Schools and clubs that teach robotics need a six-wheel rocker-bogie robot chassis that students build with hand tools and then program. It drives by radio over classroom floors, ramps and loose obstacles. It must show clearly how such a suspension keeps every wheel on the ground.

The schools already own Arduino Uno boards (68.6 x 53.3 mm), so the chassis must carry one, with its USB socket within reach while it is mounted. The battery must lift out for charging without tools, and one switch must cut all power. Finished rovers are stored in the schools' existing bins. Students will lean on them and let them drop off ramps.

| Subject | Target or limit |
|---|---|
| Volume | 100 a year |
| Cost aim, bought parts and material | 250 euros each |
| Storage bin, inside | 420 x 320 x 160 mm, at any steering angle |
| Mass without payload | at most 1.5 kg |
| Payload | 0.3 kg |
| Speed on the level | at least 0.2 m/s |
| Ramp, with payload | pull away at 0.5 m/s² on 10 degrees |
| Obstacles | climb a 30 mm step; all six wheels stay down with any of them on it |
| Clearance under the body | at least 50 mm |
| Turning | on the spot, with the wheels rolling and not dragged |
| Running time | 0.5 h |
| Hand on the nose | 100 N downward |
| Knock under a front or rear wheel | 40 N upward |
| Surroundings | dry, indoors, 5 to 35 °C; stored at up to 50 °C |

**Design reasoning**

## What the step, the ramp and the bin ask

A wheel pushed against a step gets lift from the push only if the edge lies below its axle; otherwise it must climb by grip alone. For a 30 mm step I therefore want a radius above 30 mm. I take 65 mm wheels. Three axles 146.5 mm apart give a 293 mm wheelbase and 358 mm overall.

At the mass limit the loaded rover weighs 1.8 kg. Pulling away on the ramp takes 1.8 x (9.81 x sin 10° + 0.5) = 4.0 N, plus rolling resistance.

For a turn on the spot, the corner wheels must stand square to the line from the rover's centre. With the steering axes 99 mm from the centreline, that is atan(146.5 / 99) = 56 degrees. I allow 60 degrees each way on all four corners. Skid steering would save four servos, but it drags the wheels.

## Motors: cheap gearing against a strong shaft

Hobby gear motors come in 1:48 and 1:120. The 1:120 motor gives 0.043 N m rated, so six give 6 x 0.043 / 0.0325 = 7.9 N, and 80 rpm gives 0.27 m/s. The 1:48 motor is faster, but has two fifths of the torque: 3.2 N, below the 4.0 N needed.

These motors have nylon shafts. Metal gear motors with steel shafts would be stronger, but at roughly 15 euros each they would take 90 of the 250 euros. The cost aim decides for the plastic ones. The check shows what that costs in strength.

A level motor would reach about 50 mm from its axle with its underside about 22 mm above the floor. At the rear it points forward, and would hit a 30 mm step before the tread does. An upright one would run into the steering plate 41 mm above the axle. I slant the motors at 39 degrees, cans upward. Where the rear motor passes the front of its wheel, its underside is 44 mm up.

## Steering through the wheel's centre

Each steering axis passes through the middle of its wheel, so a vertical knock puts no moment on the servo's output. A standard metal-geared servo stands upside down above each corner wheel. A printed bracket hangs from its horn and holds the motor in a fork.

The middle wheels don't steer. Their motors lie in pockets in the bogies' legs, which puts these wheels 26.6 mm further out than the corner ones and sets the width of 276 mm.

## Rockers that don't sag

A 40 N knock under the rear wheel bends a rocker hardest. The middle wheel has to balance it with another 40 N, so 80 N act on the bogie's pivot, 90.75 mm behind the rocker's. Aluminium square tube, 9.525 mm with a 1.6 mm wall, has a section modulus of about 114 mm³ at its middle hole: 80 x 90.75 / 114 = 64 MPa, against a yield of about 276 MPa. With 40 N at the front wheel, 129 mm ahead of the pivot, it bends about 0.75 mm ahead of the hub. A solid printed bar of the same section would bend about 21 mm. To match the tube, it would have to be 22 mm square and weigh about 110 g instead of 25 g.

The hub, servo holder and bogie fitting slide onto the tube. One M3 screw holds each, threaded into both tube walls.

With the front wheel as the far support, the knock at the rear puts at most 80 x 219.75 / 129 = 136 N on the rocker pivot. A 6 mm shoulder screw carries it. The wheels' loads act 14 to 41 mm outside the tub's wall, so the stress stays below 136 x 41 / 21 = 266 MPa, and the steel yields at about 1,100 MPa. That holds at the wall's face; the 3.86 mm undercut before the thread, with the nut's preload, and the printed wall round the shoulder must still be worked out before release. Two 696 ball bearings in the hub turn on it. The bogie pivots use flanged plastic bushes on a stainless sleeve, which is enough for their slow swing: with the wheels' offsets, the knock puts about 180 N on one bush, and 180 / (6 x 6) = 5 MPa is little for filled nylon.

## Keeping the body between the rockers

On two free pivots the tub would tip over. Bevel gears between the rockers would cross the tub where the battery and Uno sit. A bar over the top would cross the payload. I put a flat bar under the floor, on a central pivot, with a short ball-ended link to each hub. It holds the tub at the mean of the two rocker angles.

A hand on the nose loads this hard: 100 N x 89 mm, shared by two links at a 25 mm lever, is about 175 N a link and 350 N on the central pivot. A yoke therefore supports the pivot's lower end. Lugs on the bar stop its swing at 5.1 degrees, so the rockers need no stops of their own.

## Printing at a hundred a year

There are 12 different plastic shapes. A mould for the tub alone, at perhaps 10,000 euros, would add 100 euros to each rover in the first year. All 12 are filament prints. PLA softens near 60 °C, too close to the 50 °C store; PETG softens near 80 °C.

Printing asks for a flat face on each piece and layers along its load. Servo holders and bogies lie on their sides. Bearing, bush and pivot seats are bored or reamed afterwards, and the wheel's bore is broached. The servos, middle motors and bogie pivots are screwed into brass inserts. The tube is sawn, drilled and tapped in a jig, then anodised. Spacers and sleeves are turned.

## Power and leads

A 3S pack of 11.1 V and 0.6 Ah sits on a hook-and-loop pad. The main switch cuts the battery off from everything. Converters on a driver board of 84 x 35 mm feed the motors at 6 V and the servos at 5.5 V. With all ten drives stalled they give 36 + 28 W. At 88 per cent efficiency that is 6.6 A from the pack, about 6.8 A with the logic, and an estimated 8.7 A when it is nearly empty. Fuse and switch are rated at 10 A.

Leads keep their plugs. They run in clips and open grooves, hang in a loop at each joint, and enter through two 14 x 8 mm slots in the tub's floor. The receiver has a plug series of its own, so it can't be swapped with a servo.

## Building and mending it

The kit leaves the shop with its inserts, bearings and bushes fitted. Each side is then built on the bench: hub onto the tube, then holder, fitting, bogie, servos and brackets. The tub gets its differential and boards. The two sides are then screwed on and the links joined. Wheels go on next, pressed home with the shaft's inner end backed up. Leads and battery come last. A corner motor slides out once its wheel and two bolts are off and its lead is freed.

## Check against the brief

Two changes asked for below, to the wheels' support and to the drives' protection, aren't yet in the model that follows. Both hold up its release.

- **Cost:** not costed. Printing, hobby motors and stock tube serve it, but all parts, with the bearings and fuses to come, have to be priced before release.
- **Bin:** met. 276 mm wide and 143 mm high; 358 mm long with wheels straight, 383 mm with the corners at 60 degrees.
- **Mass:** to be weighed once the wheels have their bearings. Without them the estimate is 1.3 kg.
- **Payload, 0.3 kg:** met for the drive, whose sums include it. It needs a plate of its own on the tub's rim holes, open above the battery and the switch so that both stay within reach, and how high it may stand on a ramp is to be tested.
- **Speed:** met by calculation, 0.27 m/s running free. Even at rated torque, 0.27 x (1 - 0.043 / 0.17) = 0.20 m/s is left, and a level floor asks for less torque.
- **Ramp:** met by calculation, 7.9 N against 4.0 N plus rolling resistance.
- **Wheels down on 30 mm:** met. The bogie needs at most 16 of its 25 degrees, and the rocker 8 of its 15.
- **Climbing the step:** to be tested, since it depends on the tread's grip. At an even share of the weight a wheel also needs about 2.94 x 0.0325 = 0.096 N m, above the motor's rated 0.043 but below its stalled 0.17.
- **Clearance:** met, 62 mm under the yoke's screws. The gearboxes beside the wheels hang lower, at about 18 mm.
- **Turning:** met, 60 degrees against 56.
- **Running time:** to be tested. The pack allows 6.7 Wh / 0.5 h = 13 W on average.
- **Knock of 40 N:** missed at the motor shaft. 40 x 18 / 10.4 = 69 MPa, and the nylon yields at about 47 MPa, or 27 N a wheel. That is about nine times a wheel's even share of the 1.8 kg. Each wheel must run on a pair of bearings of its own, carried by its bracket or bogie, so that the nylon shaft only turns it. They have to be worked out for the 136 - 80 = 56 N that a front wheel can get, and will add cost, mass and perhaps width.
- **Hand of 100 N:** missed for the same reason; about 41 N reaches each front wheel. Bearings fit for 56 N cover this too, but the links, yoke and inserts have yet to be calculated for their 175 and 350 N.
- **Drops off ramps:** not shown. Question to the buyer: from what height? The new bearings, brackets and servos must then be designed for it and drop-tested.
- **Uno and battery:** met. USB faces the open tail, and the pack lifts out by hand.
- **One switch for all power:** met on battery. With a USB cable plugged in, the Uno itself stays powered, though not the drives. Question to the buyer: is that acceptable?
- **Showing the suspension:** met in part. Rockers and bogies stand in full view, but the differential is hidden under the floor until the rover is turned over. Question to the buyer: is turning it over enough in class?
- **Hand tools:** to be tested. Inserts, bearings and bushes need heat or a press, so the shop fits them, but students still have to press on the wheels.
- **Surroundings:** storage at 50 °C is to be tested, above all the wheels' press fit, and the pack's maker must confirm that it may lie that warm. Running at 35 °C hangs on the converters' test below. Motors and servos are unsealed, so it stays indoors.

Two more weak spots remain. No motor has its own fuse or current sensor. With all ten drives stalled in air of 45 °C, the hottest converter reaches an estimated 144 °C of its 150 °C; this is to be tested. Since a stalled rover could burn a student, each motor and servo needs a resettable fuse on the driver board, out of reach because it stays hot while open. Its rating has to be worked out from the climbing and steering currents, and a stall test must show that nothing within reach gets hot enough to burn.

design.py (build123d, millimetres) builds the pieces and their assembly, and ends with product, the parts list, where each made piece names the folder of its shop programs. Its other words: bodies: what moves as one, the first standing still; joins: how the copies of a body hold; joints: a tree, each at 0 in the pose drawn; stops: copies that meet at the end of a range; loops: pins that close a linkage; rolls: how it runs on the floor; cables: drawn only; order: each copy with the way it comes from, and how far; show: about six seconds of the product at work; along: threaded on before the wire is fixed; carries: the load of its use; yearly: how many are made in a year; spec: the ratings, loads, sizes and flows of such a product; drives: what moves each axis; tools: tool points with their payload. Part 1 of 3:

FILE: design.py
"""Six-wheel rocker-bogie rover: a printed chassis with six geared wheel motors and four steering servos.

x runs from the nose to the tail, the rover's left side is -y, and the floor is z = 0.
"""

import math

from build123d import *


# Skeleton
SIDES = LEFT, RIGHT = -1, 1
WHEEL_D, WHEEL_W = 65, 25
AXLE_Z = WHEEL_D / 2
FRONT_X, REAR_X = -129, 164  # axles, from the rocker pivot
MIDDLE_X = (FRONT_X + REAR_X) / 2
STEER_Y = 99  # steering axes and corner wheels
MIDDLE_Y = 125.6  # middle wheels
PIVOT_Z = 116.5  # rocker pivot
BOGIE_X, BOGIE_Z = (MIDDLE_X + REAR_X) / 2, 83  # bogie pivot
SEAT_Z = 88.5  # the servos' ears
BAR_Y = 97
BAR_RISE = 7  # degrees, toward the tail
TUB_PITCH = 6.5  # degrees, nose up
MOTOR_SLANT = 39  # degrees
STEER_SWING, BOGIE_SWING = 60, 25  # degrees each way
DIFF_SWING = 5.1  # degrees each way
ROCKER_SWING = (-15, 17.2)  # what the differential bar's swing allows

# Screws, inserts and fits
M2_CLEAR, M3_CLEAR, M4_CLEAR = 2.4, 3.4, 4.5
M3_INSERT, M4_INSERT = 4, 5.6  # holes for heat-set inserts that are 4.6 and 6.3 over the knurl
SERVO_INSERT_DEPTH, LINK_INSERT_DEPTH, WHEEL_INSERT_DEPTH = 6.5, 11, 4.4
M3_SINK, M2_SINK = 6.72, 4.48  # ISO 10642 heads
M3_NUT_AF, M3_NUT_H = 5.5, 2.4  # ISO 4032
M5_NUT_AF, M5_NUT_H, M5_NUT_COLLAR = 8, 4.7, 1.5  # ISO 7040
TAPPING_PILOT = 2.3
PUSH_PLAY, PRINT_PLAY = 0.2, 0.3
PRESS, BEARING_PRESS = 0.03, 0.06  # bushes in reamed holes, bearings in bored ones
LEAD_IN, MOUTH = 0.4, 0.6  # chamfers on bores and windows, and on sockets, slots and forks

# Tub, about the rocker pivot
TUB_TOP, TUB_BOTTOM, TUB_WALL = 15, -25, 5
FLOOR_Z = TUB_BOTTOM + TUB_WALL
TUB_Y, FIN_Y = 85, 63.5
NOSE_X, CHEEK_X, HIP_X, WAIST_X, TAIL_X = -104, -44, 43, 59, 91
TUB_CORNER_R, TUB_CHAMFER, TUB_COVE = 5, 8, 5
PAD_Y = 73  # inner face of the pivot pads and corner posts
PAD_X = (8.5, 13)  # half length at its face and at the wall
POST_X = (32, 37.5)  # where a corner post leaves the wall and reaches its face
NOSE_POST_X, NOSE_POST_Y = -88, (3, 8.5)
BLEND_R = 3
RIM_HOLES = [(-91, 0), *[(x, y) for x in (-39.5, 39.5) for y in (-76.5, 76.5)]]
RIM_HOLE_D, RIM_HOLE_DEPTH = 3, 12
BAY_X, BAY_Y, BAY_L, BAY_W = 36.5, -31, 89, 42  # battery compartment, inside
BAY_WALL, BAY_H, BAY_SILL = 2.5, 25, 8
BAY_WINDOW = (0, 14, 10)  # passes an XT30 plug: x, length, height
FINGER_WELL = (10, 18, 3)  # under the pack's front edge: x, diameter, depth
BOSS_H = 5.5
SPARE_BOSSES = [(-22.5, 3.5), (-22.5, -33)]
SPARE_BOSS, UNO_BOSS = [(7.2, 0), (5.4, 1.8), (4.4, 1.8), (2.6, 3.6)], [(5.4, 0), (3, 2.4)]  # radius and height of each step
UNO_PEG_D, DRIVER_BOSS_D, DRIVER_POST_D = 2.8, 7, 4
LINK_RELIEF = (-8, 38, 12.5)  # deeper chamfer over each link's eye: from x, to x, size

# The leads come through the floor in two slots that pass their plugs, and are tied to a post beside each
LEFT_ENTRY, RIGHT_ENTRY = (100.5, 23.5), (43, 10.5)  # along and in from each nose wall
ENTRY_L, ENTRY_W, BUNDLE_D = 14, 8, 6
BUNDLE_X, TIE_POST_X, TIE_POST_H, TIE_POST_LIP = 3.8, 10.3, 5.5, 1
TIE_W, TIE_T, TIE_HEAD = 2.5, 1, (5, 3.6, 4.7)

# Rocker, in the bar's own direction about the pivot
BAR = 9.525
BAR_WALL, BAR_CORNER_R = 1.6, 0.8
BAR_L, BAR_DROP = 182, 15
BAR_END_HOLE, BAR_THREAD = 85, 3
BAR_HOLES = [((-BAR_END_HOLE, 0, -BAR / 2), (0, 0, 1)), ((0, -BAR / 2, 0), (0, 1, 0)), ((BAR_END_HOLE, -BAR / 2, 0), (0, 1, 0))]
BAR_SCREW_RECESS, BAR_SCREW_DEPTH, HUB_SCREW_WELL = 0.3, 17.5, 0.4
BAR_SEAT = BAR + PUSH_PLAY
WAY_DROP, WAY_W, WAY_DEPTH = 17.3, 7.2, 3  # open groove for three leads in the hub's inner face
HUB_T, HUB_R, HUB_GAP = 23, 10, 1
HUB_FLANK, HUB_FOOT = 25.5, 32.5  # below the pivot
HUB_KEY_HOLE = 5
CRANK = 27  # pivot to the differential link's ball
FITTING_W, FITTING_L, FITTING_CHAMFER, TONGUE_T = 20, 15, 1.5, 12.8
HEEL = 9  # the tongue's stop face below its pivot
SOCKET_FACE_X, SOCKET_END, SOCKET_TOP, SOCKET_BOTTOM = -91.3, -75, -5, -26.3

# Rocker pivot: two 696 bearings on an ISO 7379 shoulder screw, whose lock nut clamps their inner rings, the spacers and a shim to the tub's wall
BEARING_BORE, BEARING_OD, BEARING_W = 6, 15, 5
AXLE_SHOULDER, AXLE_THREAD, AXLE_HEAD_D, AXLE_HEAD_H = 25, 9.5, 10, 4.5
AXLE_NUT_SEAT, SHIM_D, SHIM_BORE = 2, 12, 6.06  # DIN 988 shim, as thick as the hub's gap
SPACER_D, SPACER_BORE, SPACER_L, SPACER_EDGE = 7.8, 6.2, 3.2, 0.15
CIRCLIP_GROOVE_D, CIRCLIP_GROOVE_W, CIRCLIP_T = 15.7, 1.1, 1  # DIN 472 15 x 1
BEARING_Z = (SPACER_L, 2 * SPACER_L + BEARING_W)  # in from the hub's inner face
SEAT_DEPTH = BEARING_Z[1] + BEARING_W

# Bogie and differential pivots: two flanged bushes on a sleeve that passes through one cheek and is screwed against the insert in the other
BUSH_BORE, BUSH_OD, BUSH_L, BUSH_FLANGE_D, BUSH_FLANGE_T = 6, 8, 6, 12, 1
SLEEVE_D, SLEEVE_BORE, SLEEVE_L, SLEEVE_EDGE = 5.95, 4.2, 20.8, 0.3
PIVOT_GAP, CHEEK_T = 15.2, 5.4  # between the cheeks, and the cheek under the screw's head

# Servo holder and bogie
LINK_T, DECK_T = 25, 10
OUTER_Y = 109  # their outer faces
DECK_END = 20  # beyond the steering axis
HOLDER_CHAMFER, CORNER_R = 1.5, 0.8
LEG_W, LEG_END, LEG_BLEND = 29, 5, 30
POCKET_W, POCKET_END, POCKET_CHAMFER = 23.5, 54, 4
LEG_RELIEF = (-72, -46, -27.7, 2)  # from x, to x, above z, depth
SLOT_FRONT, SLOT_REAR = -15, 20
SLOT_STOP = 6.7  # height of the upper stop face
SLOT_THROAT, SLOT_RELIEF = 13, 32  # room for the leads behind the tongue
TUNNEL_AT, TUNNEL = (-35, -5, -19), (24, 8, 6.5)  # passes the middle motor's plug: its lower front end and its size
PEG_RELIEF_D, PEG_RELIEF_DEPTH = 4.6, 2.5  # for the peg on the motor's gearbox
GROOVE_Y, GROOVE_W, GROOVE_H = 10.6, 2.2, 3  # for the rear servo's lead
LEAD_HOLE_X, LEAD_HOLE_L, LEAD_HOLE_W = -36.3, 8.6, 3.2  # passes that servo's plug, beside its ear

# Steering bracket, about the wheel's centre
PLATE_L, PLATE_T, PLATE_TOP, PLATE_OUT, PLATE_CHAMFER = 39, 4, 45, 10.5, 1.2
FORK_BACK, INNER_CHEEK, OUTER_CHEEK = 18, 3.7, 3
FORK_STOP, FORK_STOP_PLAY = 4.5, 0.1  # gussets on which the gearbox's shoulder stops
EAR_FROM, EAR_TO, NECK_BLEND = 15.5, 26, 8  # along the motor
EAR_SIDE = 13
BOLT_SEAT_D, BOLT_SEAT, NUT_SEAT = 6.1, 1.6, 1.6

# Wheel
RIM_R, DISC_T, WHEEL_EDGE = 23, 5, 2
TREAD_W, TREAD_T, TREAD_PROUD = 20, 1, 0.5  # a rubber band in a shallow groove gives the grip for climbing
WINDOWS, WINDOW_HALF, WINDOW_APEX, WINDOW_R = 5, 29, 11.8, 22.8  # count, half angle, inner and outer radius
WINDOW_TIP_R, WINDOW_APEX_R, WINDOW_EDGE = 2.2, 6, 1.6
WHEEL_HUB_D, WHEEL_HUB_END = 14, 30.1
WHEEL_CORE_D, SHAFT_PRESS = 3, 0.05
SET_SCREW_Z, SET_SCREW_L, SET_SCREW_HOLE = 26.5, 5, 3.2
CONE_TIP_D, CONE_BITE = 0.75, 0.4  # the ISO 4027 point sinks its own seat in the shaft's flat, and so holds the wheel without preload
REAR_WHEEL_TURN = 18  # degrees

# TT gear motor
MOTOR_W, MOTOR_T, MOTOR_NOSE, MOTOR_BACK = 22.5, 18.8, 11.2, 26
MOTOR_NECK, MOTOR_CAN, MOTOR_CAP = 37, 45.5, 49.5  # where each ends, from the shaft
MOTOR_HOLES = [(-20.5, y) for y in (-8.75, 8.75)]
MOTOR_PEG = 11
MOTOR_TAB = (-MOTOR_CAP - 2, 0, MOTOR_T / 2 + 6.3)
SHAFT_D, SHAFT_FLAT, SHAFT_OUT = 5.4, 3.7, 9
MOTOR_IN = 18  # from the wheel's centre plane to the gearbox

# Standard servo, about its output, z = 0 on the ears' seat
SERVO_L, SERVO_W, SERVO_AXIS, SERVO_UP, SERVO_DOWN = 40.4, 20, 10.1, 32, 6
SERVO_MID = SERVO_AXIS - SERVO_L / 2
EARS_L, EARS_W, EARS_T = 54.4, 18.5, 2.7
EAR_HOLES = [(SERVO_MID + x, y) for x in (-24.25, 24.25) for y in (-5, 5)]  # 48.5 x 10
NUB_L, NUB_Z = 5.5, 26.7
COLLAR_H, SPLINE_D, SPLINE_END = 1.6, 5.9, -12.5  # 25-tooth spline
HORN_ARMS, HORN_R, HORN_ARM_W, HORN_T, HORN_HUB_D = 6, 16, 5, 2.5, 9
HORN_Z = -13  # the arms' upper face
HORN_SCREW_R, HORN_SCREW_ANGLES = 10, (0, 60, 120, 180)

# Differential, about the rocker pivot like the tub
DIFF_X, DIFF_HALF, DIFF_HUB_R, DIFF_END_W, DIFF_BALL_DROP = 42, 74, 11, 10, 4.5
DIFF_TOP = TUB_BOTTOM - (PIVOT_GAP - TONGUE_T) / 2
STOP_Y, STOP_LUG, STOP_LUG_H, STOP_SLOT_W, STOP_SLOT_DEPTH = 55, 8, 3.4, 11, 3
YOKE_L, YOKE_W, YOKE_SPAN, YOKE_SCREW_X = 55, 16, 25, 18
YOKE_PEG_X, YOKE_PEG_D, YOKE_PEG_H = 24.5, 3, 2
YOKE_SLOT_L = 3.8  # the front peg locates the yoke, and the rear one only clocks it in this slot
BALL_D, BALL_TOP, BALL_FOOT = 6.8, 2.6, 4.5
EYE_D, EYE_T, EYE_SHANK, EYE_THREAD, LINK_ROD_L = 9.6, 3, 14, 8, 20

# Arduino Uno R2, from its corner at the barrel jack
UNO_AT = (63.7, 49.8)
UNO_L, UNO_W, BOARD_T = 68.6, 53.3, 1.6
UNO_SCREWS, UNO_PEG = [(14, 2.5), (66, 7.6), (66, 35.6)], (15.2, 50.8)
PITCH, HEADER_H = 2.54, 8.5
UNO_PLUG_PINS, UNO_PLUG_H = [43.2, 45.7, 50.8, 53.3, 55.9, 58.4, 61, 63.5], 2.5  # GND, VIN and A0 to A5, of which A3 has no wire

# Driver board, along the left nose wall
DRIVER_L, DRIVER_W, DRIVER_R = 84, 35, 3
DRIVER_AT, DRIVER_LIFT = (8.5, 4), 4
DRIVER_HOLE_D = 3.2
DRIVER_HOLES = [(x, y) for x in (4, DRIVER_L - 4) for y in (4, DRIVER_W - 4)]
DRIVER_POST = (30, 16)
MOTOR_SOCKETS = [(x, y) for x in (DRIVER_L - 4.3, 4.3) for y in (11.8, 17.5, 23.2)]  # left, then right; front first
SERVO_SOCKETS = [(x, 4.6) for x in (39, 30.1, 12.3, 21.2)]  # left, then right; front first
BRIDGES = [(17.5, 29.3, -90), (58.8, 25.4, 0), (70, 25.4, 0)]  # x, y and turn of the H-bridge modules
BRIDGE_PINS, BRIDGE_T = 7, 1  # pins in each of its two rows; its board
SWITCH_SOCKET, BATTERY_SOCKET, LINK_SOCKET, RECEIVER_SOCKET = (57.3, 5.8), (68.5, 4.6), (42, 30), (47.9, 4.6)

# Connectors: the socket's length, width and height, the height with the plug, and the plug's length and width
JST_PH, KK_254, EXTENSION = (5.9, 4.5, 6, 8, 5.8, 4.5), (7.7, 5.8, 6, 16.5, 7.9, 2.6), (10.4, 4, 18, 22, 7.9, 2.6)
JST_VH, XT30, JST_SH = (7.9, 8.5, 9.4, 15, 7.9, 8.5), (10.2, 5.2, 9, 16, 10.2, 5.2), (9, 2.9, 4.3, 6, 8, 2.8)
JST_ZH = (6, 3.5, 4.5, 5.6, 6, 3.4)  # the receiver has a series of its own, so that its lead and a servo's can't be swapped
XT30_PINS, JST_VH_PINS = (5, 0, 2.7), (3.96, 0.55, 1.7)  # pitch, shift from the socket's middle, hole

# Battery, switch and receiver
PACK_X, PACK_L, PACK_W, PACK_H = 45, 70, 40, 8
PACK_PAD, PACK_SOCKET_Y = (25, 20, 1), -44  # the pack's own plug and its socket lie loose in front of it
SWITCH_AT, SWITCH_TOP, SWITCH_CUT, SWITCH_PANEL = (22.5, -68.5), 3, (19.4, 13), 2  # it faces upward on a pedestal at the left wall
PEDESTAL_WALL, PEDESTAL_RELIEF, PEDESTAL_WINDOW = 2.5, 1, (11, 10)
SWITCH_TABS, SWITCH_TAB_Z = (0, 7), -18
RECEIVER_AT, RECEIVER = (36, 24), (20, 12, 4)  # along and up the left nose wall; size
RECEIVER_TAIL = 2.5  # its lead leaves above its middle

# Leads
CORE_D, POWER_D, RIBBON_D = 1, 2.1, 1  # 26 and 16 AWG; the ribbon by its thickness
LANE, LOOP = 2.2, 4.4  # room for one lead; height of its bend over a plug
FRONT_CLIP_X, REAR_CLIP_X, CLIP_L, CLIP_T = -55, 50, 6, 0.5  # under the bar, and on its inner side
EXTENSION_X = 36  # the socket for the rear servo's plug, taped under the bar
ROCKER_SAG, BOGIE_LOOP = 12, (16, 6, 13)  # slack across the rocker's pivot, and behind the bogie's: x, inboard and z
STEERING_LOOP = {FRONT_X: [((62, 35, 74), (1, 0.3)), ((73, 27, 73), (-0.3, -1)), ((59, 8, 78), (-0.4, -1))],  # from the steering axis toward the middle, inboard, height; heading
                 REAR_X: [((60, 41, 70), (1, 0.3)), ((71, 30, 64), (0, -1))]}

UP = (Align.CENTER, Align.CENTER, Align.MIN)
DOWN = (Align.CENTER, Align.CENTER, Align.MAX)
FLIP = Rot(180, 0, 0)


def polar(radius, degrees):
    return radius * math.cos(math.radians(degrees)), radius * math.sin(math.radians(degrees))


def turned(x, y, degrees):
    """The point x, y of a frame that is turned by degrees."""
    c, s = polar(1, degrees)
    return x * c - y * s, x * s + y * c


def both_sides(half):
    """A closed outline from its +y half."""
    return [*[(x, -y) for x, y in half], *[(x, y) for x, y in reversed(half) if y]]


def upright(y):
    """A sketch plane with x and z, that extrudes toward -y."""
    return Plane.XZ.offset(-y)


def facing(origin, z, x=None):
    return Plane(origin, x_dir=x, z_dir=z).location


# Worked-out places
TUB_PLACE = Pos(0, 0, PIVOT_Z) * Rot(0, TUB_PITCH, 0)
NOSE_ANGLE = math.degrees(math.atan2(TUB_Y, CHEEK_X - NOSE_X))
NOSE_INSIDE = NOSE_X + TUB_WALL / math.sin(math.radians(NOSE_ANGLE))
LEFT_WALL = Pos(NOSE_INSIDE, 0, FLOOR_Z) * Rot(0, 0, -NOSE_ANGLE)  # x along a nose wall's inner face
RIGHT_WALL = Pos(NOSE_INSIDE, 0, FLOOR_Z) * Rot(0, 0, NOSE_ANGLE)
DRIVER_FOOT = LEFT_WALL * Pos(*DRIVER_AT)
UNO_FOOT = Pos(*UNO_AT, FLOOR_Z) * Rot(0, 0, 180)
HUB_Y = TUB_Y + HUB_GAP
ENTRIES = {LEFT: LEFT_WALL * Pos(*LEFT_ENTRY) * Rot(0, 0, 90), RIGHT: RIGHT_WALL * Pos(RIGHT_ENTRY[0], -RIGHT_ENTRY[1]) * Rot(0, 0, 180)}
DIFF_SCREWS = [DIFF_X + x for x in (0, -YOKE_SCREW_X, YOKE_SCREW_X)]
BOGIE_INNER = BAR_Y - OUTER_Y + LINK_T  # its inner face, from the bar's plane
FORK_IN = MOTOR_IN + MOTOR_T + INNER_CHEEK  # the bracket's inner face, from the steering axis
FORK_OUT = MOTOR_IN - PUSH_PLAY - OUTER_CHEEK
SHAFT_TIP = WHEEL_W / 2 + MOTOR_IN - SHAFT_OUT  # from the wheel's face; the shaft stops on the bore's floor
HORN_UNDER_PLATE = AXLE_Z + PLATE_TOP - SEAT_Z - HORN_Z
TONGUE_X, TONGUE_Z = turned(BOGIE_X, BOGIE_Z - PIVOT_Z, -BAR_RISE)  # the bogie pivot, in the bar's direction


def cut_servo_seat(inboard):
    """A servo's window, open to the outside, with the holes for its inserts."""
    with BuildPart() as seat:
        with Locations((SERVO_MID, -inboard * SERVO_W / 4, 0)):
            Box(SERVO_L + 2 * PRINT_PLAY, 1.5 * SERVO_W + 2 * PRINT_PLAY, 4 * DECK_T)
        with BuildSketch(upright(inboard * (SERVO_W / 2 + PRINT_PLAY))):  # lead-in at both ends
            with Locations((SERVO_MID, 0)):
                Trapezoid(SERVO_L + 2 * (PRINT_PLAY + LEAD_IN), 2 * LEAD_IN, 45, rotation=180, align=(Align.CENTER, Align.MIN))
        extrude(amount=inboard * 1.5 * SERVO_W)
        with Locations(*EAR_HOLES):
            Cylinder(M3_INSERT / 2, SERVO_INSERT_DEPTH, align=DOWN)
    return seat.part


def cut_bar_socket(depth):
    """A square socket for the bar, along x from its flared mouth."""
    with BuildPart() as socket:
        with BuildSketch(Plane.YZ):
            Rectangle(BAR_SEAT + 2 * MOUTH, BAR_SEAT + 2 * MOUTH)
        extrude(amount=MOUTH, taper=45)
        Box(depth, BAR_SEAT, BAR_SEAT, align=(Align.MIN, Align.CENTER, Align.CENTER))
    return socket.part


def cut_lead_groove(length):
    """A groove along x in an underside, into which a lead is pressed. It slants at 45 degrees, so that its lip carries the lead."""
    with BuildPart() as groove:
        with BuildSketch(Plane.YZ):
            with Locations(Pos(0, GROOVE_H - GROOVE_W / 2) * Rot(0, 0, 45) * Pos(-GROOVE_H, 0)):
                SlotCenterToCenter(2 * GROOVE_H, GROOVE_W)
            Rectangle(2 * LEAD_IN, 4 * LEAD_IN)  # a blunt lip
        extrude(amount=length)
    return groove.part


def horn_outline(play=0):
    with BuildSketch() as star:
        Circle(HORN_HUB_D / 2 + 2 + play)
        for k in range(HORN_ARMS // 2):
            SlotOverall(2 * (HORN_R + play), HORN_ARM_W + 2 * play, rotation=k * 360 / HORN_ARMS)
    return star.sketch


def shaft_bore():
    """A press fit on the TT motor's shaft, 5.4 with two flats."""
    with BuildSketch() as bore:
        Circle((SHAFT_D - SHAFT_PRESS) / 2)
        Rectangle(2 * SHAFT_D, SHAFT_FLAT - SHAFT_PRESS, mode=Mode.INTERSECT)
    return bore.sketch


def floor_boss(steps):
    """A boss that rises from the floor through steps of radius and height."""
    with BuildPart() as boss:
        with BuildSketch(Plane.XZ):
            Polygon((0, 0), *steps, (steps[-1][0], BOSS_H), (0, BOSS_H), align=None)
        revolve(axis=Axis.Z)
    return boss.part


# ---------------------------------------------------------------- made pieces


def make_tub():
    height, wall_y, fin_in = TUB_TOP - TUB_BOTTOM, TUB_Y - TUB_WALL, FIN_Y - TUB_WALL
    hip_angle = math.atan2(TUB_Y - FIN_Y, WAIST_X - HIP_X)
    corners = [(NOSE_X, 0), (CHEEK_X, TUB_Y), (HIP_X, TUB_Y), (WAIST_X, FIN_Y)]
    beyond = TAIL_X + 2 * TUB_CHAMFER

    def nose(y):
        return NOSE_INSIDE + y / math.tan(math.radians(NOSE_ANGLE)), y

    def hip(y):
        return HIP_X - TUB_WALL / math.sin(hip_angle) + (TUB_Y - y) / math.tan(hip_angle), y

    with BuildPart() as room:
        with BuildSketch(Plane.XY.offset(FLOOR_Z)) as plan:
            Polygon(*both_sides([nose(0), nose(wall_y), hip(wall_y), hip(fin_in), (beyond, fin_in)]), align=None)
            fillet(plan.vertices().group_by(Axis.X)[-2], TUB_CORNER_R)
        extrude(amount=height)
        chamfer(room.faces().sort_by(Axis.Z)[0].edges(), TUB_COVE)
        with BuildSketch(Plane.XY.offset(FLOOR_Z)) as posts:  # pivot pads and corner posts stand down to the floor
            side = [(-POST_X[1], PAD_Y), (-POST_X[0], wall_y), (-PAD_X[1], wall_y), (-PAD_X[0], PAD_Y)]
            Polygon(*both_sides([(NOSE_POST_X, NOSE_POST_Y[0]), nose(NOSE_POST_Y[1]), nose(PAD_Y), *side, *[(-x, y) for x, y in reversed(side)], hip(PAD_Y), hip(fin_in), (beyond, fin_in)]), align=None)
            fillet(posts.vertices().group_by(Axis.X)[-2], TUB_CORNER_R)
            fillet(posts.vertices().filter_by_position(Axis.X, NOSE_X, HIP_X + TUB_WALL), BLEND_R)
        extrude(amount=height, mode=Mode.INTERSECT)

    with BuildPart() as bay:
        with BuildSketch(Plane.XY.offset(FLOOR_Z)) as plan:
            with Locations((BAY_X, BAY_Y)):
                Rectangle(BAY_L + 2 * BAY_WALL, BAY_W + 2 * BAY_WALL)
                fillet(plan.vertices().group_by(Axis.X)[0], BLEND_R)
                Rectangle(BAY_L, BAY_W, mode=Mode.SUBTRACT)
            fillet(plan.faces()[0].inner_wires()[0].vertices().group_by(Axis.X)[0], CORNER_R)
        extrude(amount=BAY_H)
        with Locations((BAY_X + BAY_L / 2 + BAY_WALL, BAY_Y - BAY_W / 2, FLOOR_Z)):  # fills the narrow valley beside the fin
            Box(BAY_X + BAY_L / 2 - HIP_X, fin_in + BAY_Y - BAY_W / 2 + 1, TUB_COVE + 1, align=(Align.MAX, Align.MAX, Align.MIN))
        with Locations((BAY_X + BAY_L / 2, BAY_Y, FLOOR_Z + BAY_SILL)):
            Box(4 * BAY_WALL, BAY_W, BAY_H, align=UP, mode=Mode.SUBTRACT)
        with BuildSketch(upright(BAY_Y - BAY_W / 2)) as window:
            with Locations((BAY_WINDOW[0], FLOOR_Z)):
                Rectangle(*BAY_WINDOW[1:], align=(Align.CENTER, Align.MIN))
            chamfer(window.vertices().group_by(Axis.Y)[-1], BLEND_R)
        extrude(amount=BAY_WALL, mode=Mode.SUBTRACT)

    with BuildPart() as pedestal:  # for a 21 x 15 rocker switch, with room for its snap wedges and a gabled window for its leads and their plug
        reach, under, tall = SWITCH_CUT[0] / 2 + PEDESTAL_RELIEF, SWITCH_TOP - SWITCH_PANEL, SWITCH_TOP - FLOOR_Z
        with Locations((SWITCH_AT[0], -wall_y, FLOOR_Z)):
            Box(2 * (reach + PEDESTAL_WALL), wall_y + SWITCH_AT[1] + SWITCH_CUT[1] / 2 + PEDESTAL_WALL, tall, align=(Align.CENTER, Align.MIN, Align.MIN))
        fillet(pedestal.edges().filter_by(Axis.Z).group_by(Axis.Y)[-1], PEDESTAL_WALL)
        with BuildSketch(Plane((*SWITCH_AT, 0), x_dir=(0, 0, 1), z_dir=(0, 1, 0))):
            Polygon(*both_sides([(FLOOR_Z, reach), (under - PEDESTAL_RELIEF, reach), (under, SWITCH_CUT[0] / 2), (SWITCH_TOP, SWITCH_CUT[0] / 2)]), align=None)
        extrude(amount=SWITCH_CUT[1] / 2, both=True, mode=Mode.SUBTRACT)
        with BuildSketch(Plane((*SWITCH_AT, FLOOR_Z), x_dir=(0, 0, 1), z_dir=(-1, 0, 0))):
            half, eaves = PEDESTAL_WINDOW[0] / 2, PEDESTAL_WINDOW[1]
            Polygon(*both_sides([(0, half), (eaves, half), (eaves + half, 0)]), align=None)
        extrude(amount=SWITCH_CUT[0], mode=Mode.SUBTRACT)

    with BuildPart() as tub:
        with BuildSketch(Plane.XY.offset(TUB_BOTTOM)):
            Polygon(*both_sides([*corners, (beyond, FIN_Y)]), align=None)
        extrude(amount=height)
        chamfer(tub.faces().sort_by(Axis.Z)[0].edges(), TUB_CHAMFER)
        with BuildSketch(Plane.XY.offset(TUB_BOTTOM)) as plan:
            Polygon(*both_sides([*corners, (TAIL_X, FIN_Y)]), align=None)
            fillet(plan.vertices().filter_by_position(Axis.X, NOSE_X, WAIST_X), TUB_CORNER_R)
        extrude(amount=height, mode=Mode.INTERSECT)
        add(room.part, mode=Mode.SUBTRACT)
        fillet(tub.edges().filter_by(Axis.Z).group_by(Axis.X)[-1].group_by(Axis.Z)[-1], CORNER_R)
        add(bay.part)
        add(pedestal.part)
        with Locations((FINGER_WELL[0], BAY_Y, FLOOR_Z)):
            Cone(FINGER_WELL[1] / 2 - FINGER_WELL[2], FINGER_WELL[1] / 2, FINGER_WELL[2], align=DOWN, mode=Mode.SUBTRACT)
        with Locations(*[(x, y, TUB_TOP) for x, y in RIM_HOLES]):
            Hole(RIM_HOLE_D / 2, RIM_HOLE_DEPTH)

        # Rocker pivots: a bore for the axle's shoulder, and a trap for its nut
        with Locations(*[facing((0, s * TUB_Y, 0), (0, s, 0)) for s in SIDES]):
            CounterSinkHole(BEARING_BORE / 2, BEARING_BORE / 2 + LEAD_IN, TUB_Y - PAD_Y, 90)
        with BuildSketch(upright(-PAD_Y), upright(PAD_Y + AXLE_NUT_SEAT)):
            RegularPolygon((M5_NUT_AF + PUSH_PLAY) / 2, 6, major_radius=False)
        extrude(amount=AXLE_NUT_SEAT, mode=Mode.SUBTRACT)

        # Bosses for the boards
        with Locations(*[(x, y, FLOOR_Z) for x, y in SPARE_BOSSES]):
            add(floor_boss(SPARE_BOSS))
        with Locations(*[(x, y, FLOOR_Z + BOSS_H) for x, y in SPARE_BOSSES]):
            Hole(RIM_HOLE_D / 2, BOSS_H)
        with Locations(*[UNO_FOOT * Pos(*at) for at in (*UNO_SCREWS, UNO_PEG)]):
            add(floor_boss(UNO_BOSS))
        with Locations(UNO_FOOT * Pos(*UNO_PEG, BOSS_H)):
            Cylinder(UNO_PEG_D / 2, BOARD_T, align=UP)  # a peg where no screw head has room
        with Locations(*[DRIVER_FOOT * Pos(*at) for at in DRIVER_HOLES]):
            Cylinder(DRIVER_BOSS_D / 2, DRIVER_LIFT, align=UP)
        with Locations(DRIVER_FOOT * Pos(*DRIVER_POST)):
            Cylinder(DRIVER_POST_D / 2, DRIVER_LIFT, align=UP)
        with Locations(*[UNO_FOOT * Pos(*at, BOSS_H) for at in UNO_SCREWS], *[DRIVER_FOOT * Pos(*at, DRIVER_LIFT) for at in DRIVER_HOLES]):
            Hole(TAPPING_PILOT / 2, BOSS_H + TUB_WALL)

        # Underside: inserts for the differential's pivot and yoke, a hole and a slot for the yoke's pegs, slots whose ends stop the lugs, and room for the links
        with Locations(*[(x, 0, FLOOR_Z + BOSS_H) for x in DIFF_SCREWS]):
            Hole(M4_INSERT / 2, BOSS_H + TUB_WALL)
        peg_seat, peg_depth, flare = YOKE_PEG_D + PUSH_PLAY, YOKE_PEG_H + 0.5, LEAD_IN - PUSH_PLAY / 2
        front_peg, rear_peg = (Pos(DIFF_X + s * YOKE_PEG_X, 0, TUB_BOTTOM) for s in SIDES)
        with Locations(front_peg * FLIP):
            CounterSinkHole(peg_seat / 2, peg_seat / 2 + flare, peg_depth, 90)
        with BuildSketch(Plane(rear_peg)):
            SlotOverall(YOKE_SLOT_L, peg_seat)
        extrude(amount=peg_depth, mode=Mode.SUBTRACT)
        with BuildSketch(Plane(rear_peg)):
            SlotOverall(YOKE_SLOT_L + 2 * flare, peg_seat + 2 * flare)
        extrude(amount=flare, taper=45, mode=Mode.SUBTRACT)
        with BuildSketch(Plane.XY.offset(TUB_BOTTOM)):
            near, far = (turned(STOP_LUG / 2, STOP_Y + s * STOP_SLOT_W / 2, -DIFF_SWING) for s in SIDES)
            with Locations((DIFF_X, 0)):
                Polygon(near, far, (-far[0], far[1]), (-near[0], near[1]), align=None)
            mirror(about=Plane.XZ)
        extrude(amount=STOP_SLOT_DEPTH, mode=Mode.SUBTRACT)
        with BuildSketch(Plane.YZ.offset(LINK_RELIEF[0])):
            Polygon((TUB_Y - LINK_RELIEF[2], TUB_BOTTOM), (TUB_Y, TUB_BOTTOM), (TUB_Y, TUB_BOTTOM + LINK_RELIEF[2]), align=None)
            mirror(about=Plane.YZ)
        extrude(amount=LINK_RELIEF[1] - LINK_RELIEF[0], mode=Mode.SUBTRACT)

        # The leads' slots, flared below, and the posts for their ties
        with BuildSketch(*[Plane(entry) for entry in ENTRIES.values()]):
            SlotOverall(ENTRY_L, ENTRY_W)
        extrude(amount=-TUB_WALL, mode=Mode.SUBTRACT)
        with BuildSketch(*[Plane(entry).offset(-TUB_WALL) for entry in ENTRIES.values()]):
            SlotOverall(ENTRY_L + 2 * MOUTH, ENTRY_W + 2 * MOUTH)
        extrude(amount=MOUTH, taper=45, mode=Mode.SUBTRACT)
        with Locations(*[entry * Pos(TIE_POST_X, 0, 0) for entry in ENTRIES.values()]):
            Cylinder(BUNDLE_D / 2, TIE_POST_H, align=UP)
            with Locations((0, 0, TIE_POST_H)):
                Cone(BUNDLE_D / 2, BUNDLE_D / 2 + TIE_POST_LIP, TIE_POST_LIP, align=UP)
            with Locations((0, 0, TIE_POST_H + TIE_POST_LIP)):
                Cylinder(BUNDLE_D / 2 + TIE_POST_LIP, TIE_POST_LIP, align=UP)
    return tub.part


def make_rocker_bar():
    with BuildPart() as bar:
        with BuildSketch(Plane.YZ):
            RectangleRounded(BAR, BAR, BAR_CORNER_R)
            Rectangle(BAR - 2 * BAR_WALL, BAR - 2 * BAR_WALL, mode=Mode.SUBTRACT)
        extrude(amount=BAR_L / 2, both=True)
        with Locations(*[facing(at, along) for at, along in BAR_HOLES]):
            Cylinder(BAR_THREAD / 2, BAR, align=UP, mode=Mode.SUBTRACT)  # M3 through both walls
    return bar.part


def make_rocker_hub():
    """z runs along the pivot from the inner face outward, x along the bar."""
    with BuildPart() as hub:
        with BuildSketch():
            with BuildLine():
                ThreePointArc((HUB_R, 0), (0, HUB_R), (-HUB_R, 0))
                Line((-HUB_R, 0), (-HUB_R, -HUB_FLANK))
                ThreePointArc((-HUB_R, -HUB_FLANK), (0, -HUB_FOOT), (HUB_R, -HUB_FLANK))
                Line((HUB_R, -HUB_FLANK), (HUB_R, 0))
            make_face()
        extrude(amount=HUB_T)
        with BuildSketch(Plane.XZ):  # bearing seat, circlip groove and the room for the axle's head
            seat, groove, head = (BEARING_OD - BEARING_PRESS) / 2, CIRCLIP_GROOVE_D / 2, AXLE_HEAD_D / 2 + 1
            top = SEAT_DEPTH + AXLE_HEAD_H + 0.5
            Polygon((0, 0), (seat + LEAD_IN, 0), (seat, LEAD_IN), (seat, BEARING_Z[0] - CIRCLIP_GROOVE_W), (groove, BEARING_Z[0] - CIRCLIP_GROOVE_W), (groove, BEARING_Z[0]), (seat, BEARING_Z[0]),
                    (seat, SEAT_DEPTH), (head, SEAT_DEPTH), (head, top), (HUB_KEY_HOLE / 2, top), (HUB_KEY_HOLE / 2, HUB_T), (0, HUB_T), align=None)
        revolve(axis=Axis.Z, mode=Mode.SUBTRACT)
        with Locations((0, -BAR_DROP, BAR_Y - HUB_Y)), PolarLocations(HUB_R, 2), Locations(Rot(0, 0, 180)):
            add(cut_bar_socket(HUB_R), mode=Mode.SUBTRACT)
        with Locations((0, -WAY_DROP, 0)):
            Box(2 * HUB_R, WAY_W, WAY_DEPTH, align=UP, mode=Mode.SUBTRACT)
        with Locations((0, -BAR_DROP, HUB_T - HUB_SCREW_WELL)):
            Cylinder(M3_SINK / 2 + BAR_SCREW_RECESS, HUB_SCREW_WELL, align=UP, mode=Mode.SUBTRACT)
            CounterSinkHole(M3_CLEAR / 2, M3_SINK / 2 + BAR_SCREW_RECESS, HUB_T - BAR_Y + HUB_Y, 90)
        with Locations((0, -CRANK, 0)):
            Cylinder(M3_CLEAR / 2, HUB_T, align=UP, mode=Mode.SUBTRACT)
            Cylinder(M3_INSERT / 2, LINK_INSERT_DEPTH, align=UP, mode=Mode.SUBTRACT)
    return hub.part


def make_pivot_fitting():
    """About the bogie pivot, x along the bar. One hand serves both sides."""
    half, bar_z = FITTING_L / 2, -BAR_DROP - TONGUE_Z
    with BuildPart() as fitting:
        with Locations((0, 0, bar_z)):
            Box(FITTING_L, FITTING_W, FITTING_W)
        chamfer(fitting.edges().filter_by(Axis.X).group_by(Axis.Z)[-1], FITTING_CHAMFER)
        with BuildSketch(Plane.XZ):  # the tongue, with a heel that stops the bogie
            Polygon((-half, bar_z), (-half, -HEEL), (-half / 2, -HEEL), (half, 0), (half, bar_z), align=None)
            Circle(half)
        extrude(amount=TONGUE_T / 2, both=True)
        with Locations(*[facing((0, s * TONGUE_T / 2, 0), (0, s, 0)) for s in SIDES]):
            CounterSinkHole((BUSH_OD - PRESS) / 2, BUSH_OD / 2 + LEAD_IN, TONGUE_T, 90)
        with Locations((-half, 0, bar_z)):
            add(cut_bar_socket(BAR_L / 2 + PRINT_PLAY - TONGUE_X + half), mode=Mode.SUBTRACT)
        with Locations(facing((BAR_END_HOLE - TONGUE_X, FITTING_W / 2, bar_z), (0, 1, 0))):
            CounterSinkHole(M3_CLEAR / 2, M3_SINK / 2 + BAR_SCREW_RECESS, BAR_SCREW_DEPTH, 90)
    return fitting.part


def bar_in_holder(side):
    return Pos(-FRONT_X, side * (BAR_Y - STEER_Y), PIVOT_Z - SEAT_Z) * Rot(0, -BAR_RISE, 0)


def holder_screw(side):
    return bar_in_holder(side) * facing((-BAR_END_HOLE, 0, SOCKET_BOTTOM), (0, 0, -1))


def make_left_servo_holder():
    """About the steering axis, z = 0 on the servo's seat."""
    inner, face = STEER_Y - OUTER_Y + LINK_T, SOCKET_FACE_X - FRONT_X
    bar, slope = bar_in_holder(LEFT), math.tan(math.radians(BAR_RISE))
    top, bottom = ((bar * Pos(SOCKET_END, 0, z)).position for z in (SOCKET_TOP, SOCKET_BOTTOM))
    brow = (face, top.Z - (top.X - face) * slope)
    knee = (bottom.X - (bottom.Z + DECK_T) / slope, -DECK_T)
    with BuildPart() as holder:
        with BuildSketch(upright(inner)) as side:
            Polygon((-DECK_END, -DECK_T), knee, (bottom.X, bottom.Z), (top.X, top.Z), brow, (face, 0), (HOLDER_CHAMFER - DECK_END, 0), (-DECK_END, -HOLDER_CHAMFER), align=None)
            fillet(side.vertices().sort_by(Axis.X)[-2:], CORNER_R)
        extrude(amount=LINK_T)
        with BuildSketch(upright(inner)):  # rib along the inner edge
            Polygon((-SERVO_AXIS - 1, 0), (face, 0), brow, align=None)
        extrude(amount=inner - SERVO_W / 2 - PRINT_PLAY)
        with Locations(Rot(0, 0, 180)):
            add(cut_servo_seat(-1), mode=Mode.SUBTRACT)
        with Locations(bar * Pos(SOCKET_END, 0, -BAR_DROP) * Rot(0, 0, 180)):
            add(cut_bar_socket(BAR_L / 2 + PRINT_PLAY + SOCKET_END), mode=Mode.SUBTRACT)
        with Locations(holder_screw(LEFT)):
            CounterSinkHole(M3_CLEAR / 2, M3_SINK / 2 + BAR_SCREW_RECESS, BAR_SCREW_DEPTH, 90)
    return holder.part


def make_right_servo_holder():
    return mirror(make_left_servo_holder(), about=Plane.XZ)


def make_left_bogie():
    """About its pivot, y = 0 under the bar."""
    deck, end, half = SEAT_Z - BOGIE_Z, REAR_X - BOGIE_X + DECK_END, FITTING_L / 2
    axle, slope = (MIDDLE_X - BOGIE_X, AXLE_Z - BOGIE_Z), math.tan(math.radians(MOTOR_SLANT))
    back = BAR_Y - MIDDLE_Y + MOTOR_IN + MOTOR_T  # the motor's seat
    pocket = POCKET_W / 2

    def leg(along, across):
        x, z = turned(along, across, MOTOR_SLANT)
        return axle[0] + x, axle[1] + z

    def leg_meets(across, z):
        x0, z0 = leg(0, across)
        return x0 + (z - z0) / slope, z

    with BuildPart() as bogie:
        with BuildSketch(upright(BOGIE_INNER)) as side:
            crook = leg_meets(-LEG_W / 2, deck - DECK_T)
            Polygon(leg(LEG_END, -LEG_W / 2), crook, (end, deck - DECK_T), (end, deck), leg_meets(LEG_W / 2, deck), leg(LEG_END, LEG_W / 2), align=None)
            fillet(side.vertices().sort_by_distance((*crook, 0))[0], LEG_BLEND)
            fillet(side.vertices().group_by(Axis.Y)[-1].sort_by(Axis.X)[0], BLEND_R)
            fillet(side.vertices().sort_by(Axis.X)[:2], CORNER_R)
            chamfer(side.vertices().sort_by(Axis.X)[-2:], PLATE_CHAMFER)
        extrude(amount=LINK_T)

        # Pocket for the middle motor, with a lead-in, the holes for its inserts and a seat for its peg
        with BuildSketch(upright(back)):
            shape = [(0, pocket), (POCKET_END - POCKET_CHAMFER, pocket), (POCKET_END, pocket - POCKET_CHAMFER)]
            Polygon(*[leg(*at) for at in both_sides(shape)], align=None)
        extrude(amount=LINK_T, mode=Mode.SUBTRACT)
        chamfer([e for e in bogie.edges(Select.NEW).group_by(Axis.Y)[0] if e.length > LEG_W - POCKET_W], LEAD_IN)
        with BuildSketch(upright(back)):
            with Locations(*[leg(-x, y) for x, y in MOTOR_HOLES]):
                Circle(M3_INSERT / 2)
        extrude(amount=-LINK_T, mode=Mode.SUBTRACT)
        peg_x, peg_z = leg(MOTOR_PEG, 0)
        with Locations(facing((peg_x, back, peg_z), (0, -1, 0))):
            CounterSinkHole(PEG_RELIEF_D / 2, PEG_RELIEF_D / 2 + LEAD_IN, PEG_RELIEF_DEPTH, 90)

        with BuildSketch(Plane.YZ.offset(LEG_RELIEF[0])):  # lets the leg rise past the tub's side
            low, depth = LEG_RELIEF[2:]
            Polygon((BOGIE_INNER, low), (BOGIE_INNER, deck), (BOGIE_INNER - depth, deck), (BOGIE_INNER - depth, low + depth), align=None)
        extrude(amount=LEG_RELIEF[1] - LEG_RELIEF[0], mode=Mode.SUBTRACT)

        # Slot for the tongue: its two front faces meet the tongue at the ends of the swing
        with BuildSketch(Plane.XZ):
            apex = turned(-half / math.cos(math.radians(BOGIE_SWING)), 0, BAR_RISE)
            upper, lower = turned(-half, SLOT_STOP, BAR_RISE + BOGIE_SWING), turned(-half, -3 * HEEL, BAR_RISE - BOGIE_SWING)
            roof = deck - DECK_T + GROOVE_H
            Polygon((SLOT_FRONT, deck), upper, apex, lower, (SLOT_RELIEF, lower[1]), (SLOT_RELIEF, roof), (SLOT_THROAT, roof), (SLOT_THROAT, deck - (SLOT_REAR - SLOT_THROAT) * slope), (SLOT_REAR, deck), align=None)
        extrude(amount=PIVOT_GAP / 2, both=True, mode=Mode.SUBTRACT)
        chamfer(bogie.faces().sort_by(Axis.Z)[-1].inner_wires()[0].edges().filter_by(Axis.X), MOUTH)  # lead-in for the bushes' flanges
        with BuildSketch(Plane.XZ):
            Circle(M4_INSERT / 2)
        extrude(amount=LINK_T, mode=Mode.SUBTRACT)
        with Locations(facing((0, BOGIE_INNER, 0), (0, 1, 0))):
            CounterSinkHole(BUSH_BORE / 2, BUSH_BORE / 2 + LEAD_IN, BOGIE_INNER, 90)
        with Locations(TUNNEL_AT):
            Box(*TUNNEL, align=(Align.MIN, Align.CENTER, Align.MIN), mode=Mode.SUBTRACT)

        # Seat for the rear servo, and the slot and the groove for its lead
        servo = Pos(REAR_X - BOGIE_X, BAR_Y - STEER_Y, deck)
        with Locations(servo):
            add(cut_servo_seat(1), mode=Mode.SUBTRACT)
        with Locations(servo * Pos(LEAD_HOLE_X, (SERVO_W + GROOVE_W) / 2, 0)):
            Box(LEAD_HOLE_L, LEAD_HOLE_W, DECK_T, align=DOWN, mode=Mode.SUBTRACT)
        with Locations(servo * Pos(LEAD_HOLE_X, GROOVE_Y, -DECK_T)):
            add(cut_lead_groove(SLOT_REAR + 2 - (REAR_X - BOGIE_X + LEAD_HOLE_X)), mode=Mode.SUBTRACT)
    return bogie.part


def make_right_bogie():
    return mirror(make_left_bogie(), about=Plane.XZ)


def make_steering_bracket_a():
    """Left front and right rear. About the wheel's centre: the motor's can points to +x, and +y is inboard."""
    under, pocket, gap = PLATE_TOP - PLATE_T, MOTOR_W / 2 + PUSH_PLAY, MOTOR_T + PUSH_PLAY
    ear, (run, rise) = turned(EAR_TO, -EAR_SIDE, MOTOR_SLANT), polar(1, MOTOR_SLANT)
    section = Plane((0, FORK_IN - INNER_CHEEK - gap / 2, 0), x_dir=(-rise, 0, run), z_dir=(run, 0, rise))  # across the motor
    with BuildPart() as bracket:
        with BuildSketch(upright(FORK_IN)) as side:
            neck = (FORK_BACK, ear[1] + (ear[0] - FORK_BACK) * run / rise)
            Polygon((-PLATE_L / 2, under), turned(EAR_FROM, -EAR_SIDE, MOTOR_SLANT), ear, neck, (FORK_BACK, under - PLATE_CHAMFER), (PLATE_L / 2, under), align=None)
            fillet(side.vertices().sort_by_distance((*neck, 0))[0], NECK_BLEND)
        extrude(amount=FORK_IN - FORK_OUT)
        with BuildSketch(section) as fork:  # the fork's gap
            with Locations((pocket, 0)):
                Rectangle(3 * pocket, gap, align=(Align.MAX, Align.CENTER))
        extrude(amount=MOTOR_BACK + FORK_STOP_PLAY, mode=Mode.SUBTRACT)
        with BuildSketch(section) as throat:  # only the round neck passes the stops
            add(fork.sketch_local)
            chamfer(throat.vertices().group_by(Axis.X)[-1], FORK_STOP)
        extrude(amount=MOTOR_NECK, mode=Mode.SUBTRACT)
        front = bracket.faces().filter_by(GeomType.PLANE).filter_by(lambda f: f.normal_at().X < 0 and f.normal_at().Z < 0).sort_by(SortBy.AREA)[-1]
        chamfer([e for e in front.edges() if abs(abs(e.center().Y - section.origin.Y) - gap / 2) < 0.01], MOUTH)
        with BuildSketch(upright(FORK_IN)) as plate:
            with Locations((0, PLATE_TOP - PLATE_T / 2)):
                Rectangle(PLATE_L, PLATE_T)
            chamfer(plate.vertices().group_by(Axis.Y)[-1], PLATE_CHAMFER)
        extrude(amount=FORK_IN + PLATE_OUT)
        bolts = [turned(-x, y, MOTOR_SLANT) for x, y in MOTOR_HOLES]
        with Locations(*[facing((x, FORK_IN, z), (0, 1, 0)) for x, z in bolts]):
            CounterBoreHole(M3_CLEAR / 2, BOLT_SEAT_D / 2, BOLT_SEAT, FORK_IN)
        with BuildSketch(upright(FORK_OUT + NUT_SEAT)):
            with Locations(*bolts):
                RegularPolygon((M3_NUT_AF + PRINT_PLAY) / 2, 6, major_radius=False, rotation=MOTOR_SLANT)
        extrude(amount=NUT_SEAT, mode=Mode.SUBTRACT)

        # The horn's arms lie in a recess under the plate, and its hub comes up through it
        extrude(Plane.XY.offset(under) * horn_outline(PRINT_PLAY / 2), amount=PLATE_T - HORN_UNDER_PLATE, mode=Mode.SUBTRACT)
        with Locations((0, 0, PLATE_TOP)):
            CounterSinkHole((HORN_HUB_D + PRINT_PLAY) / 2, HORN_HUB_D / 2 + LEAD_IN, PLATE_T, 90)
            with Locations(*[polar(HORN_SCREW_R, a) for a in HORN_SCREW_ANGLES]):
                CounterSinkHole(M2_CLEAR / 2, M2_SINK / 2, PLATE_T, 90)
    return bracket.part


def make_steering_bracket_b():
    """Right front and left rear."""
    return mirror(make_steering_bracket_a(), about=Plane.XZ)

def make_wheel():
    """z runs inward from the closed face; one window lies on +y, and the set screw opposite."""
    rim, bed, disc = WHEEL_D / 2 - TREAD_PROUD, WHEEL_D / 2 - TREAD_T, RIM_R + 2 * WINDOW_EDGE
    with BuildSketch() as window:
        with BuildLine():
            arc = CenterArc((0, 0), WINDOW_R, 90 - WINDOW_HALF, 2 * WINDOW_HALF)
            Polyline(arc @ 1, (0, WINDOW_APEX), arc @ 0)
        make_face()
        fillet(window.vertices().sort_by(Axis.Y)[0], WINDOW_APEX_R)
        fillet(window.vertices().group_by(Axis.Y)[-1], WINDOW_TIP_R)
    with BuildPart() as wheel:
        with BuildSketch():
            Circle(disc)
            with PolarLocations(0, WINDOWS):
                add(window.sketch, mode=Mode.SUBTRACT)
        extrude(amount=DISC_T)
        fillet([e for face in wheel.faces().filter_by(Plane.XY) for w in face.inner_wires() for e in w.edges()], WINDOW_EDGE)
        with BuildSketch(Plane.XZ) as half:
            Polygon((disc, 0), (rim, 0), (rim, WHEEL_W), (RIM_R, WHEEL_W), (RIM_R, DISC_T / 2), (disc, DISC_T / 2), align=None)
            fillet(half.vertices().group_by(Axis.X)[-1] + half.vertices().group_by(Axis.Y)[-1].sort_by(Axis.X)[:1], WHEEL_EDGE)
            with Locations((bed, WHEEL_W / 2)):  # the tread's groove, with 45 degree flanks
                Polygon(*both_sides([(0, TREAD_W / 2), (TREAD_T, TREAD_W / 2 + TREAD_T)]), align=None, mode=Mode.SUBTRACT)
        revolve(axis=Axis.Z)
        Cylinder(WHEEL_HUB_D / 2, WHEEL_HUB_END, align=UP)
        fillet(wheel.faces().filter_by(Plane.XY).sort_by_distance((0, WHEEL_HUB_D / 2 + 1, DISC_T))[0].inner_wires()[0].edges(), WHEEL_EDGE)
        extrude(Plane.XY.offset(WHEEL_HUB_END) * shaft_bore(), amount=SHAFT_TIP - WHEEL_HUB_END, mode=Mode.SUBTRACT)
        chamfer(wheel.faces().filter_by(Plane.XY).sort_by(Axis.Z)[-1].inner_wires()[0].edges(), LEAD_IN)
        with Locations((0, 0, WHEEL_HUB_END)):
            Hole(WHEEL_CORE_D / 2, WHEEL_HUB_END - DISC_T / 2)
        with Locations(facing((0, -WHEEL_HUB_D / 2, SET_SCREW_Z), (0, -1, 0))):
            CounterBoreHole(SET_SCREW_HOLE / 2, M3_INSERT / 2, WHEEL_INSERT_DEPTH, WHEEL_HUB_D / 2)
    return wheel.part


def make_differential_bar():
    """About its pivot, z = 0 on its upper face. Under the floor"""
    with BuildPart() as bar:
        with BuildSketch():
            Polygon(*[(y, x) for x, y in both_sides([(-DIFF_HALF, DIFF_END_W / 2), (-DIFF_HUB_R, DIFF_HUB_R), (DIFF_HUB_R, DIFF_HUB_R), (DIFF_HALF, DIFF_END_W / 2)])][::-1], align=None)
        extrude(amount=-TONGUE_T)
        with Locations(*[(0, s * STOP_Y, 0) for s in SIDES]):
            Box(STOP_LUG, STOP_LUG, STOP_LUG_H, align=UP)
        with Locations(Pos(), facing((0, 0, -TONGUE_T), (0, 0, -1))):
            CounterSinkHole((BUSH_OD - PRESS) / 2, BUSH_OD / 2 + LEAD_IN, TONGUE_T, 90)
        with Locations(*[facing((0, s * DIFF_HALF, -DIFF_BALL_DROP), (0, s, 0)) for s in SIDES]):
            Hole(M3_INSERT / 2, LINK_INSERT_DEPTH)
    return bar.part


def make_differential_yoke():
    """Carries the lower end of the differential's pivot; z = 0 on the tub's underside"""
    height = PIVOT_GAP + CHEEK_T
    with BuildPart() as yoke:
        with BuildSketch():
            RectangleRounded(YOKE_L, YOKE_W, BLEND_R)
            with GridLocations(2 * YOKE_SCREW_X, 0, 2, 1):
                Circle(M4_CLEAR / 2, mode=Mode.SUBTRACT)
        extrude(amount=-height)
        with BuildSketch(Plane.XZ):
            RectangleRounded(YOKE_SPAN, 2 * PIVOT_GAP, CORNER_R)
        extrude(amount=YOKE_W, both=True, mode=Mode.SUBTRACT)
        with Locations(facing((0, 0, -height), (0, 0, -1))):
            CounterSinkHole(BUSH_BORE / 2, BUSH_BORE / 2 + LEAD_IN, CHEEK_T, 90)
        with GridLocations(2 * YOKE_PEG_X, 0, 2, 1):
            Cylinder(YOKE_PEG_D / 2, YOKE_PEG_H, align=UP)
        chamfer(yoke.edges().group_by(Axis.Z)[-1], LEAD_IN)
    return yoke.part


def turned_ring(outside, bore, length, edge):
    with BuildPart() as ring:
        with BuildSketch():
            Circle(outside / 2)
            Circle(bore / 2, mode=Mode.SUBTRACT)
        extrude(amount=length)
        if edge:
            chamfer(ring.edges().filter_by(GeomType.CIRCLE).group_by(SortBy.RADIUS)[-1], edge)
    return ring.part


def make_bearing_spacer():
    return turned_ring(SPACER_D, SPACER_BORE, SPACER_L, SPACER_EDGE)


def make_pivot_sleeve():
    return turned_ring(SLEEVE_D, SLEEVE_BORE, SLEEVE_L, SLEEVE_EDGE)


def make_driver_board():
    with BuildPart() as board:
        with BuildSketch():
            RectangleRounded(DRIVER_L, DRIVER_W, DRIVER_R, align=(Align.MIN, Align.MIN))
            with Locations(*DRIVER_HOLES):
                Circle(DRIVER_HOLE_D / 2, mode=Mode.SUBTRACT)
            for (x, y), (pitch, shift, hole) in ((BATTERY_SOCKET, XT30_PINS), (SWITCH_SOCKET, JST_VH_PINS)):
                with Locations((x, y + shift)), GridLocations(pitch, 0, 2, 1):
                    Circle(hole / 2, mode=Mode.SUBTRACT)
        extrude(amount=BOARD_T)
    return board.part


# ---------------------------------------------------------------- bought units


def flatted_round(plane, diameter, flats, length):
    with BuildPart() as body:
        with BuildSketch(plane):
            Circle(diameter / 2)
            Rectangle(diameter + 1, flats, mode=Mode.INTERSECT)
        extrude(amount=length)
    return body.part


def motor_section(x):
    return Plane((-x, 0, MOTOR_T / 2), x_dir=(0, 1, 0), z_dir=(-1, 0, 0))


def make_motor_gearbox():
    """The inboard face lies on z = 0, the wheel is on +z and the can at -x."""
    with BuildPart() as box:
        with BuildSketch() as side:
            with Locations(((MOTOR_NOSE - MOTOR_BACK) / 2, 0)):
                Rectangle(MOTOR_NOSE + MOTOR_BACK, MOTOR_W)
            fillet(side.vertices().group_by(Axis.X)[-1], 2.5)
        extrude(amount=MOTOR_T)
        add(flatted_round(motor_section(MOTOR_BACK), MOTOR_W - 0.3, 17, MOTOR_NECK - MOTOR_BACK))
        with Locations((-32, 0, MOTOR_T / 2)):
            Box(2, 5, MOTOR_T)  # hooks on the neck
        with Locations((MOTOR_NOSE, 0, MOTOR_T / 2)):
            Box(10, 5, 2.6)  # front lug
        with Locations((MOTOR_NOSE + 2.6, 0, MOTOR_T / 2)):
            Cylinder(1.4, 3, mode=Mode.SUBTRACT)
        with Locations((-MOTOR_PEG, 0, 0)):
            Cylinder(2, 2, align=DOWN)
        with Locations(*MOTOR_HOLES):
            Cylinder(1.55, MOTOR_T, align=UP, mode=Mode.SUBTRACT)
        Cylinder(SHAFT_D / 2 + 0.05, MOTOR_T, align=UP, mode=Mode.SUBTRACT)
    return box.part


def make_motor_can():
    return flatted_round(motor_section(MOTOR_NECK), 20.2, 15.2, MOTOR_CAN - MOTOR_NECK)


def make_motor_cap():
    with BuildPart() as cap:
        add(flatted_round(motor_section(MOTOR_CAN), 20.2, 15.2, MOTOR_CAP - MOTOR_CAN))
        chamfer(cap.faces().sort_by(Axis.X)[0].edges().filter_by(GeomType.CIRCLE), 1)
        with Locations(motor_section(MOTOR_CAP)):
            Cylinder(5, 2, align=UP)
            with Locations((0, 0, 2)):
                Hole(2, 0.5)  # the bearing's ring
                with Locations((0, 5)):
                    Box(2, 2.4, 2, align=DOWN, mode=Mode.SUBTRACT)  # keying notch
            Cylinder(1, 2.8, align=UP)  # the rotor's shaft
        with Locations(*[(MOTOR_TAB[0] + 1, y, MOTOR_TAB[2]) for y in (-0.9, 0.9)]):
            Box(2, 1.2, 0.5)  # solder tabs
    return cap.part


def make_motor_shaft():
    with BuildPart() as shaft:
        add(flatted_round(Plane.XY.offset(-SHAFT_OUT), SHAFT_D, SHAFT_FLAT, MOTOR_T + 2 * SHAFT_OUT))
        Cylinder(SHAFT_D / 2, MOTOR_T, align=UP)
        with Locations(facing((0, -SHAFT_FLAT / 2, SET_SCREW_Z - SHAFT_TIP - SHAFT_OUT), (0, -1, 0))):  # the seat that the set screw's point makes
            Cone(CONE_TIP_D / 2, CONE_TIP_D / 2 + CONE_BITE, CONE_BITE, align=DOWN, mode=Mode.SUBTRACT)
    return shaft.part


def make_servo_case():
    """As it is mounted: the output points down, and the lead leaves at +x."""
    with BuildPart() as case:
        with Locations((SERVO_MID, 0, -SERVO_DOWN)):
            Box(SERVO_L, SERVO_W, SERVO_UP + SERVO_DOWN, align=UP)
        with BuildSketch():
            with Locations((SERVO_MID, 0)):
                RectangleRounded(EARS_L, EARS_W, 1)
            with Locations(*EAR_HOLES):
                Circle(2.15, mode=Mode.SUBTRACT)
            with Locations(*[(x + math.copysign(2, x), y) for x, y in EAR_HOLES]):
                Rectangle(4, 1.4, mode=Mode.SUBTRACT)
        extrude(amount=EARS_T)
        with BuildSketch(Plane.XY.offset(NUB_Z)):  # the lead's grommet
            with Locations((SERVO_AXIS, 0)):
                RectangleRounded(2 * NUB_L, 6.5, 1.5)
        extrude(amount=1.6, both=True)
        with Locations(facing((SERVO_AXIS, 0, 16), (1, 0, 0))):
            CounterSinkHole(0.8, 1.8, 1.2, 90)
        with Locations((0, 0, -SERVO_DOWN)):
            Cylinder(6.5, COLLAR_H, align=DOWN)
            with Locations((-8, 0)):
                Cylinder(5, COLLAR_H, align=DOWN)  # cover over the last gear stage
            Cylinder(SPLINE_D / 2 + 0.05, 10, mode=Mode.SUBTRACT)
    return case.part


def make_servo_output():
    with BuildPart() as output:
        with Locations((0, 0, SPLINE_END)):
            Cylinder(SPLINE_D / 2, 4.9 - SERVO_DOWN - SPLINE_END, align=UP)
            Cylinder(1.5, 5, align=UP, mode=Mode.SUBTRACT)
            with PolarLocations(SPLINE_D / 2, 25):
                Box(0.5, 0.3, 4.2, align=UP, mode=Mode.SUBTRACT)
    return output.part


def make_servo_horn():
    with BuildPart() as horn:
        extrude(Plane.XY.offset(HORN_Z) * horn_outline(), amount=-HORN_T)
        with Locations((0, 0, HORN_Z)):
            Cylinder(HORN_HUB_D / 2, -SERVO_DOWN - COLLAR_H - 0.5 - HORN_Z, align=UP)
            with Locations(*[polar(HORN_SCREW_R, k * 360 / HORN_ARMS) for k in range(HORN_ARMS)]):
                Hole(1, HORN_T)
        with Locations((0, 0, SPLINE_END)):
            Cylinder(SPLINE_D / 2, 6, align=UP, mode=Mode.SUBTRACT)
            Hole(3.2 / 2, 4)
    return horn.part
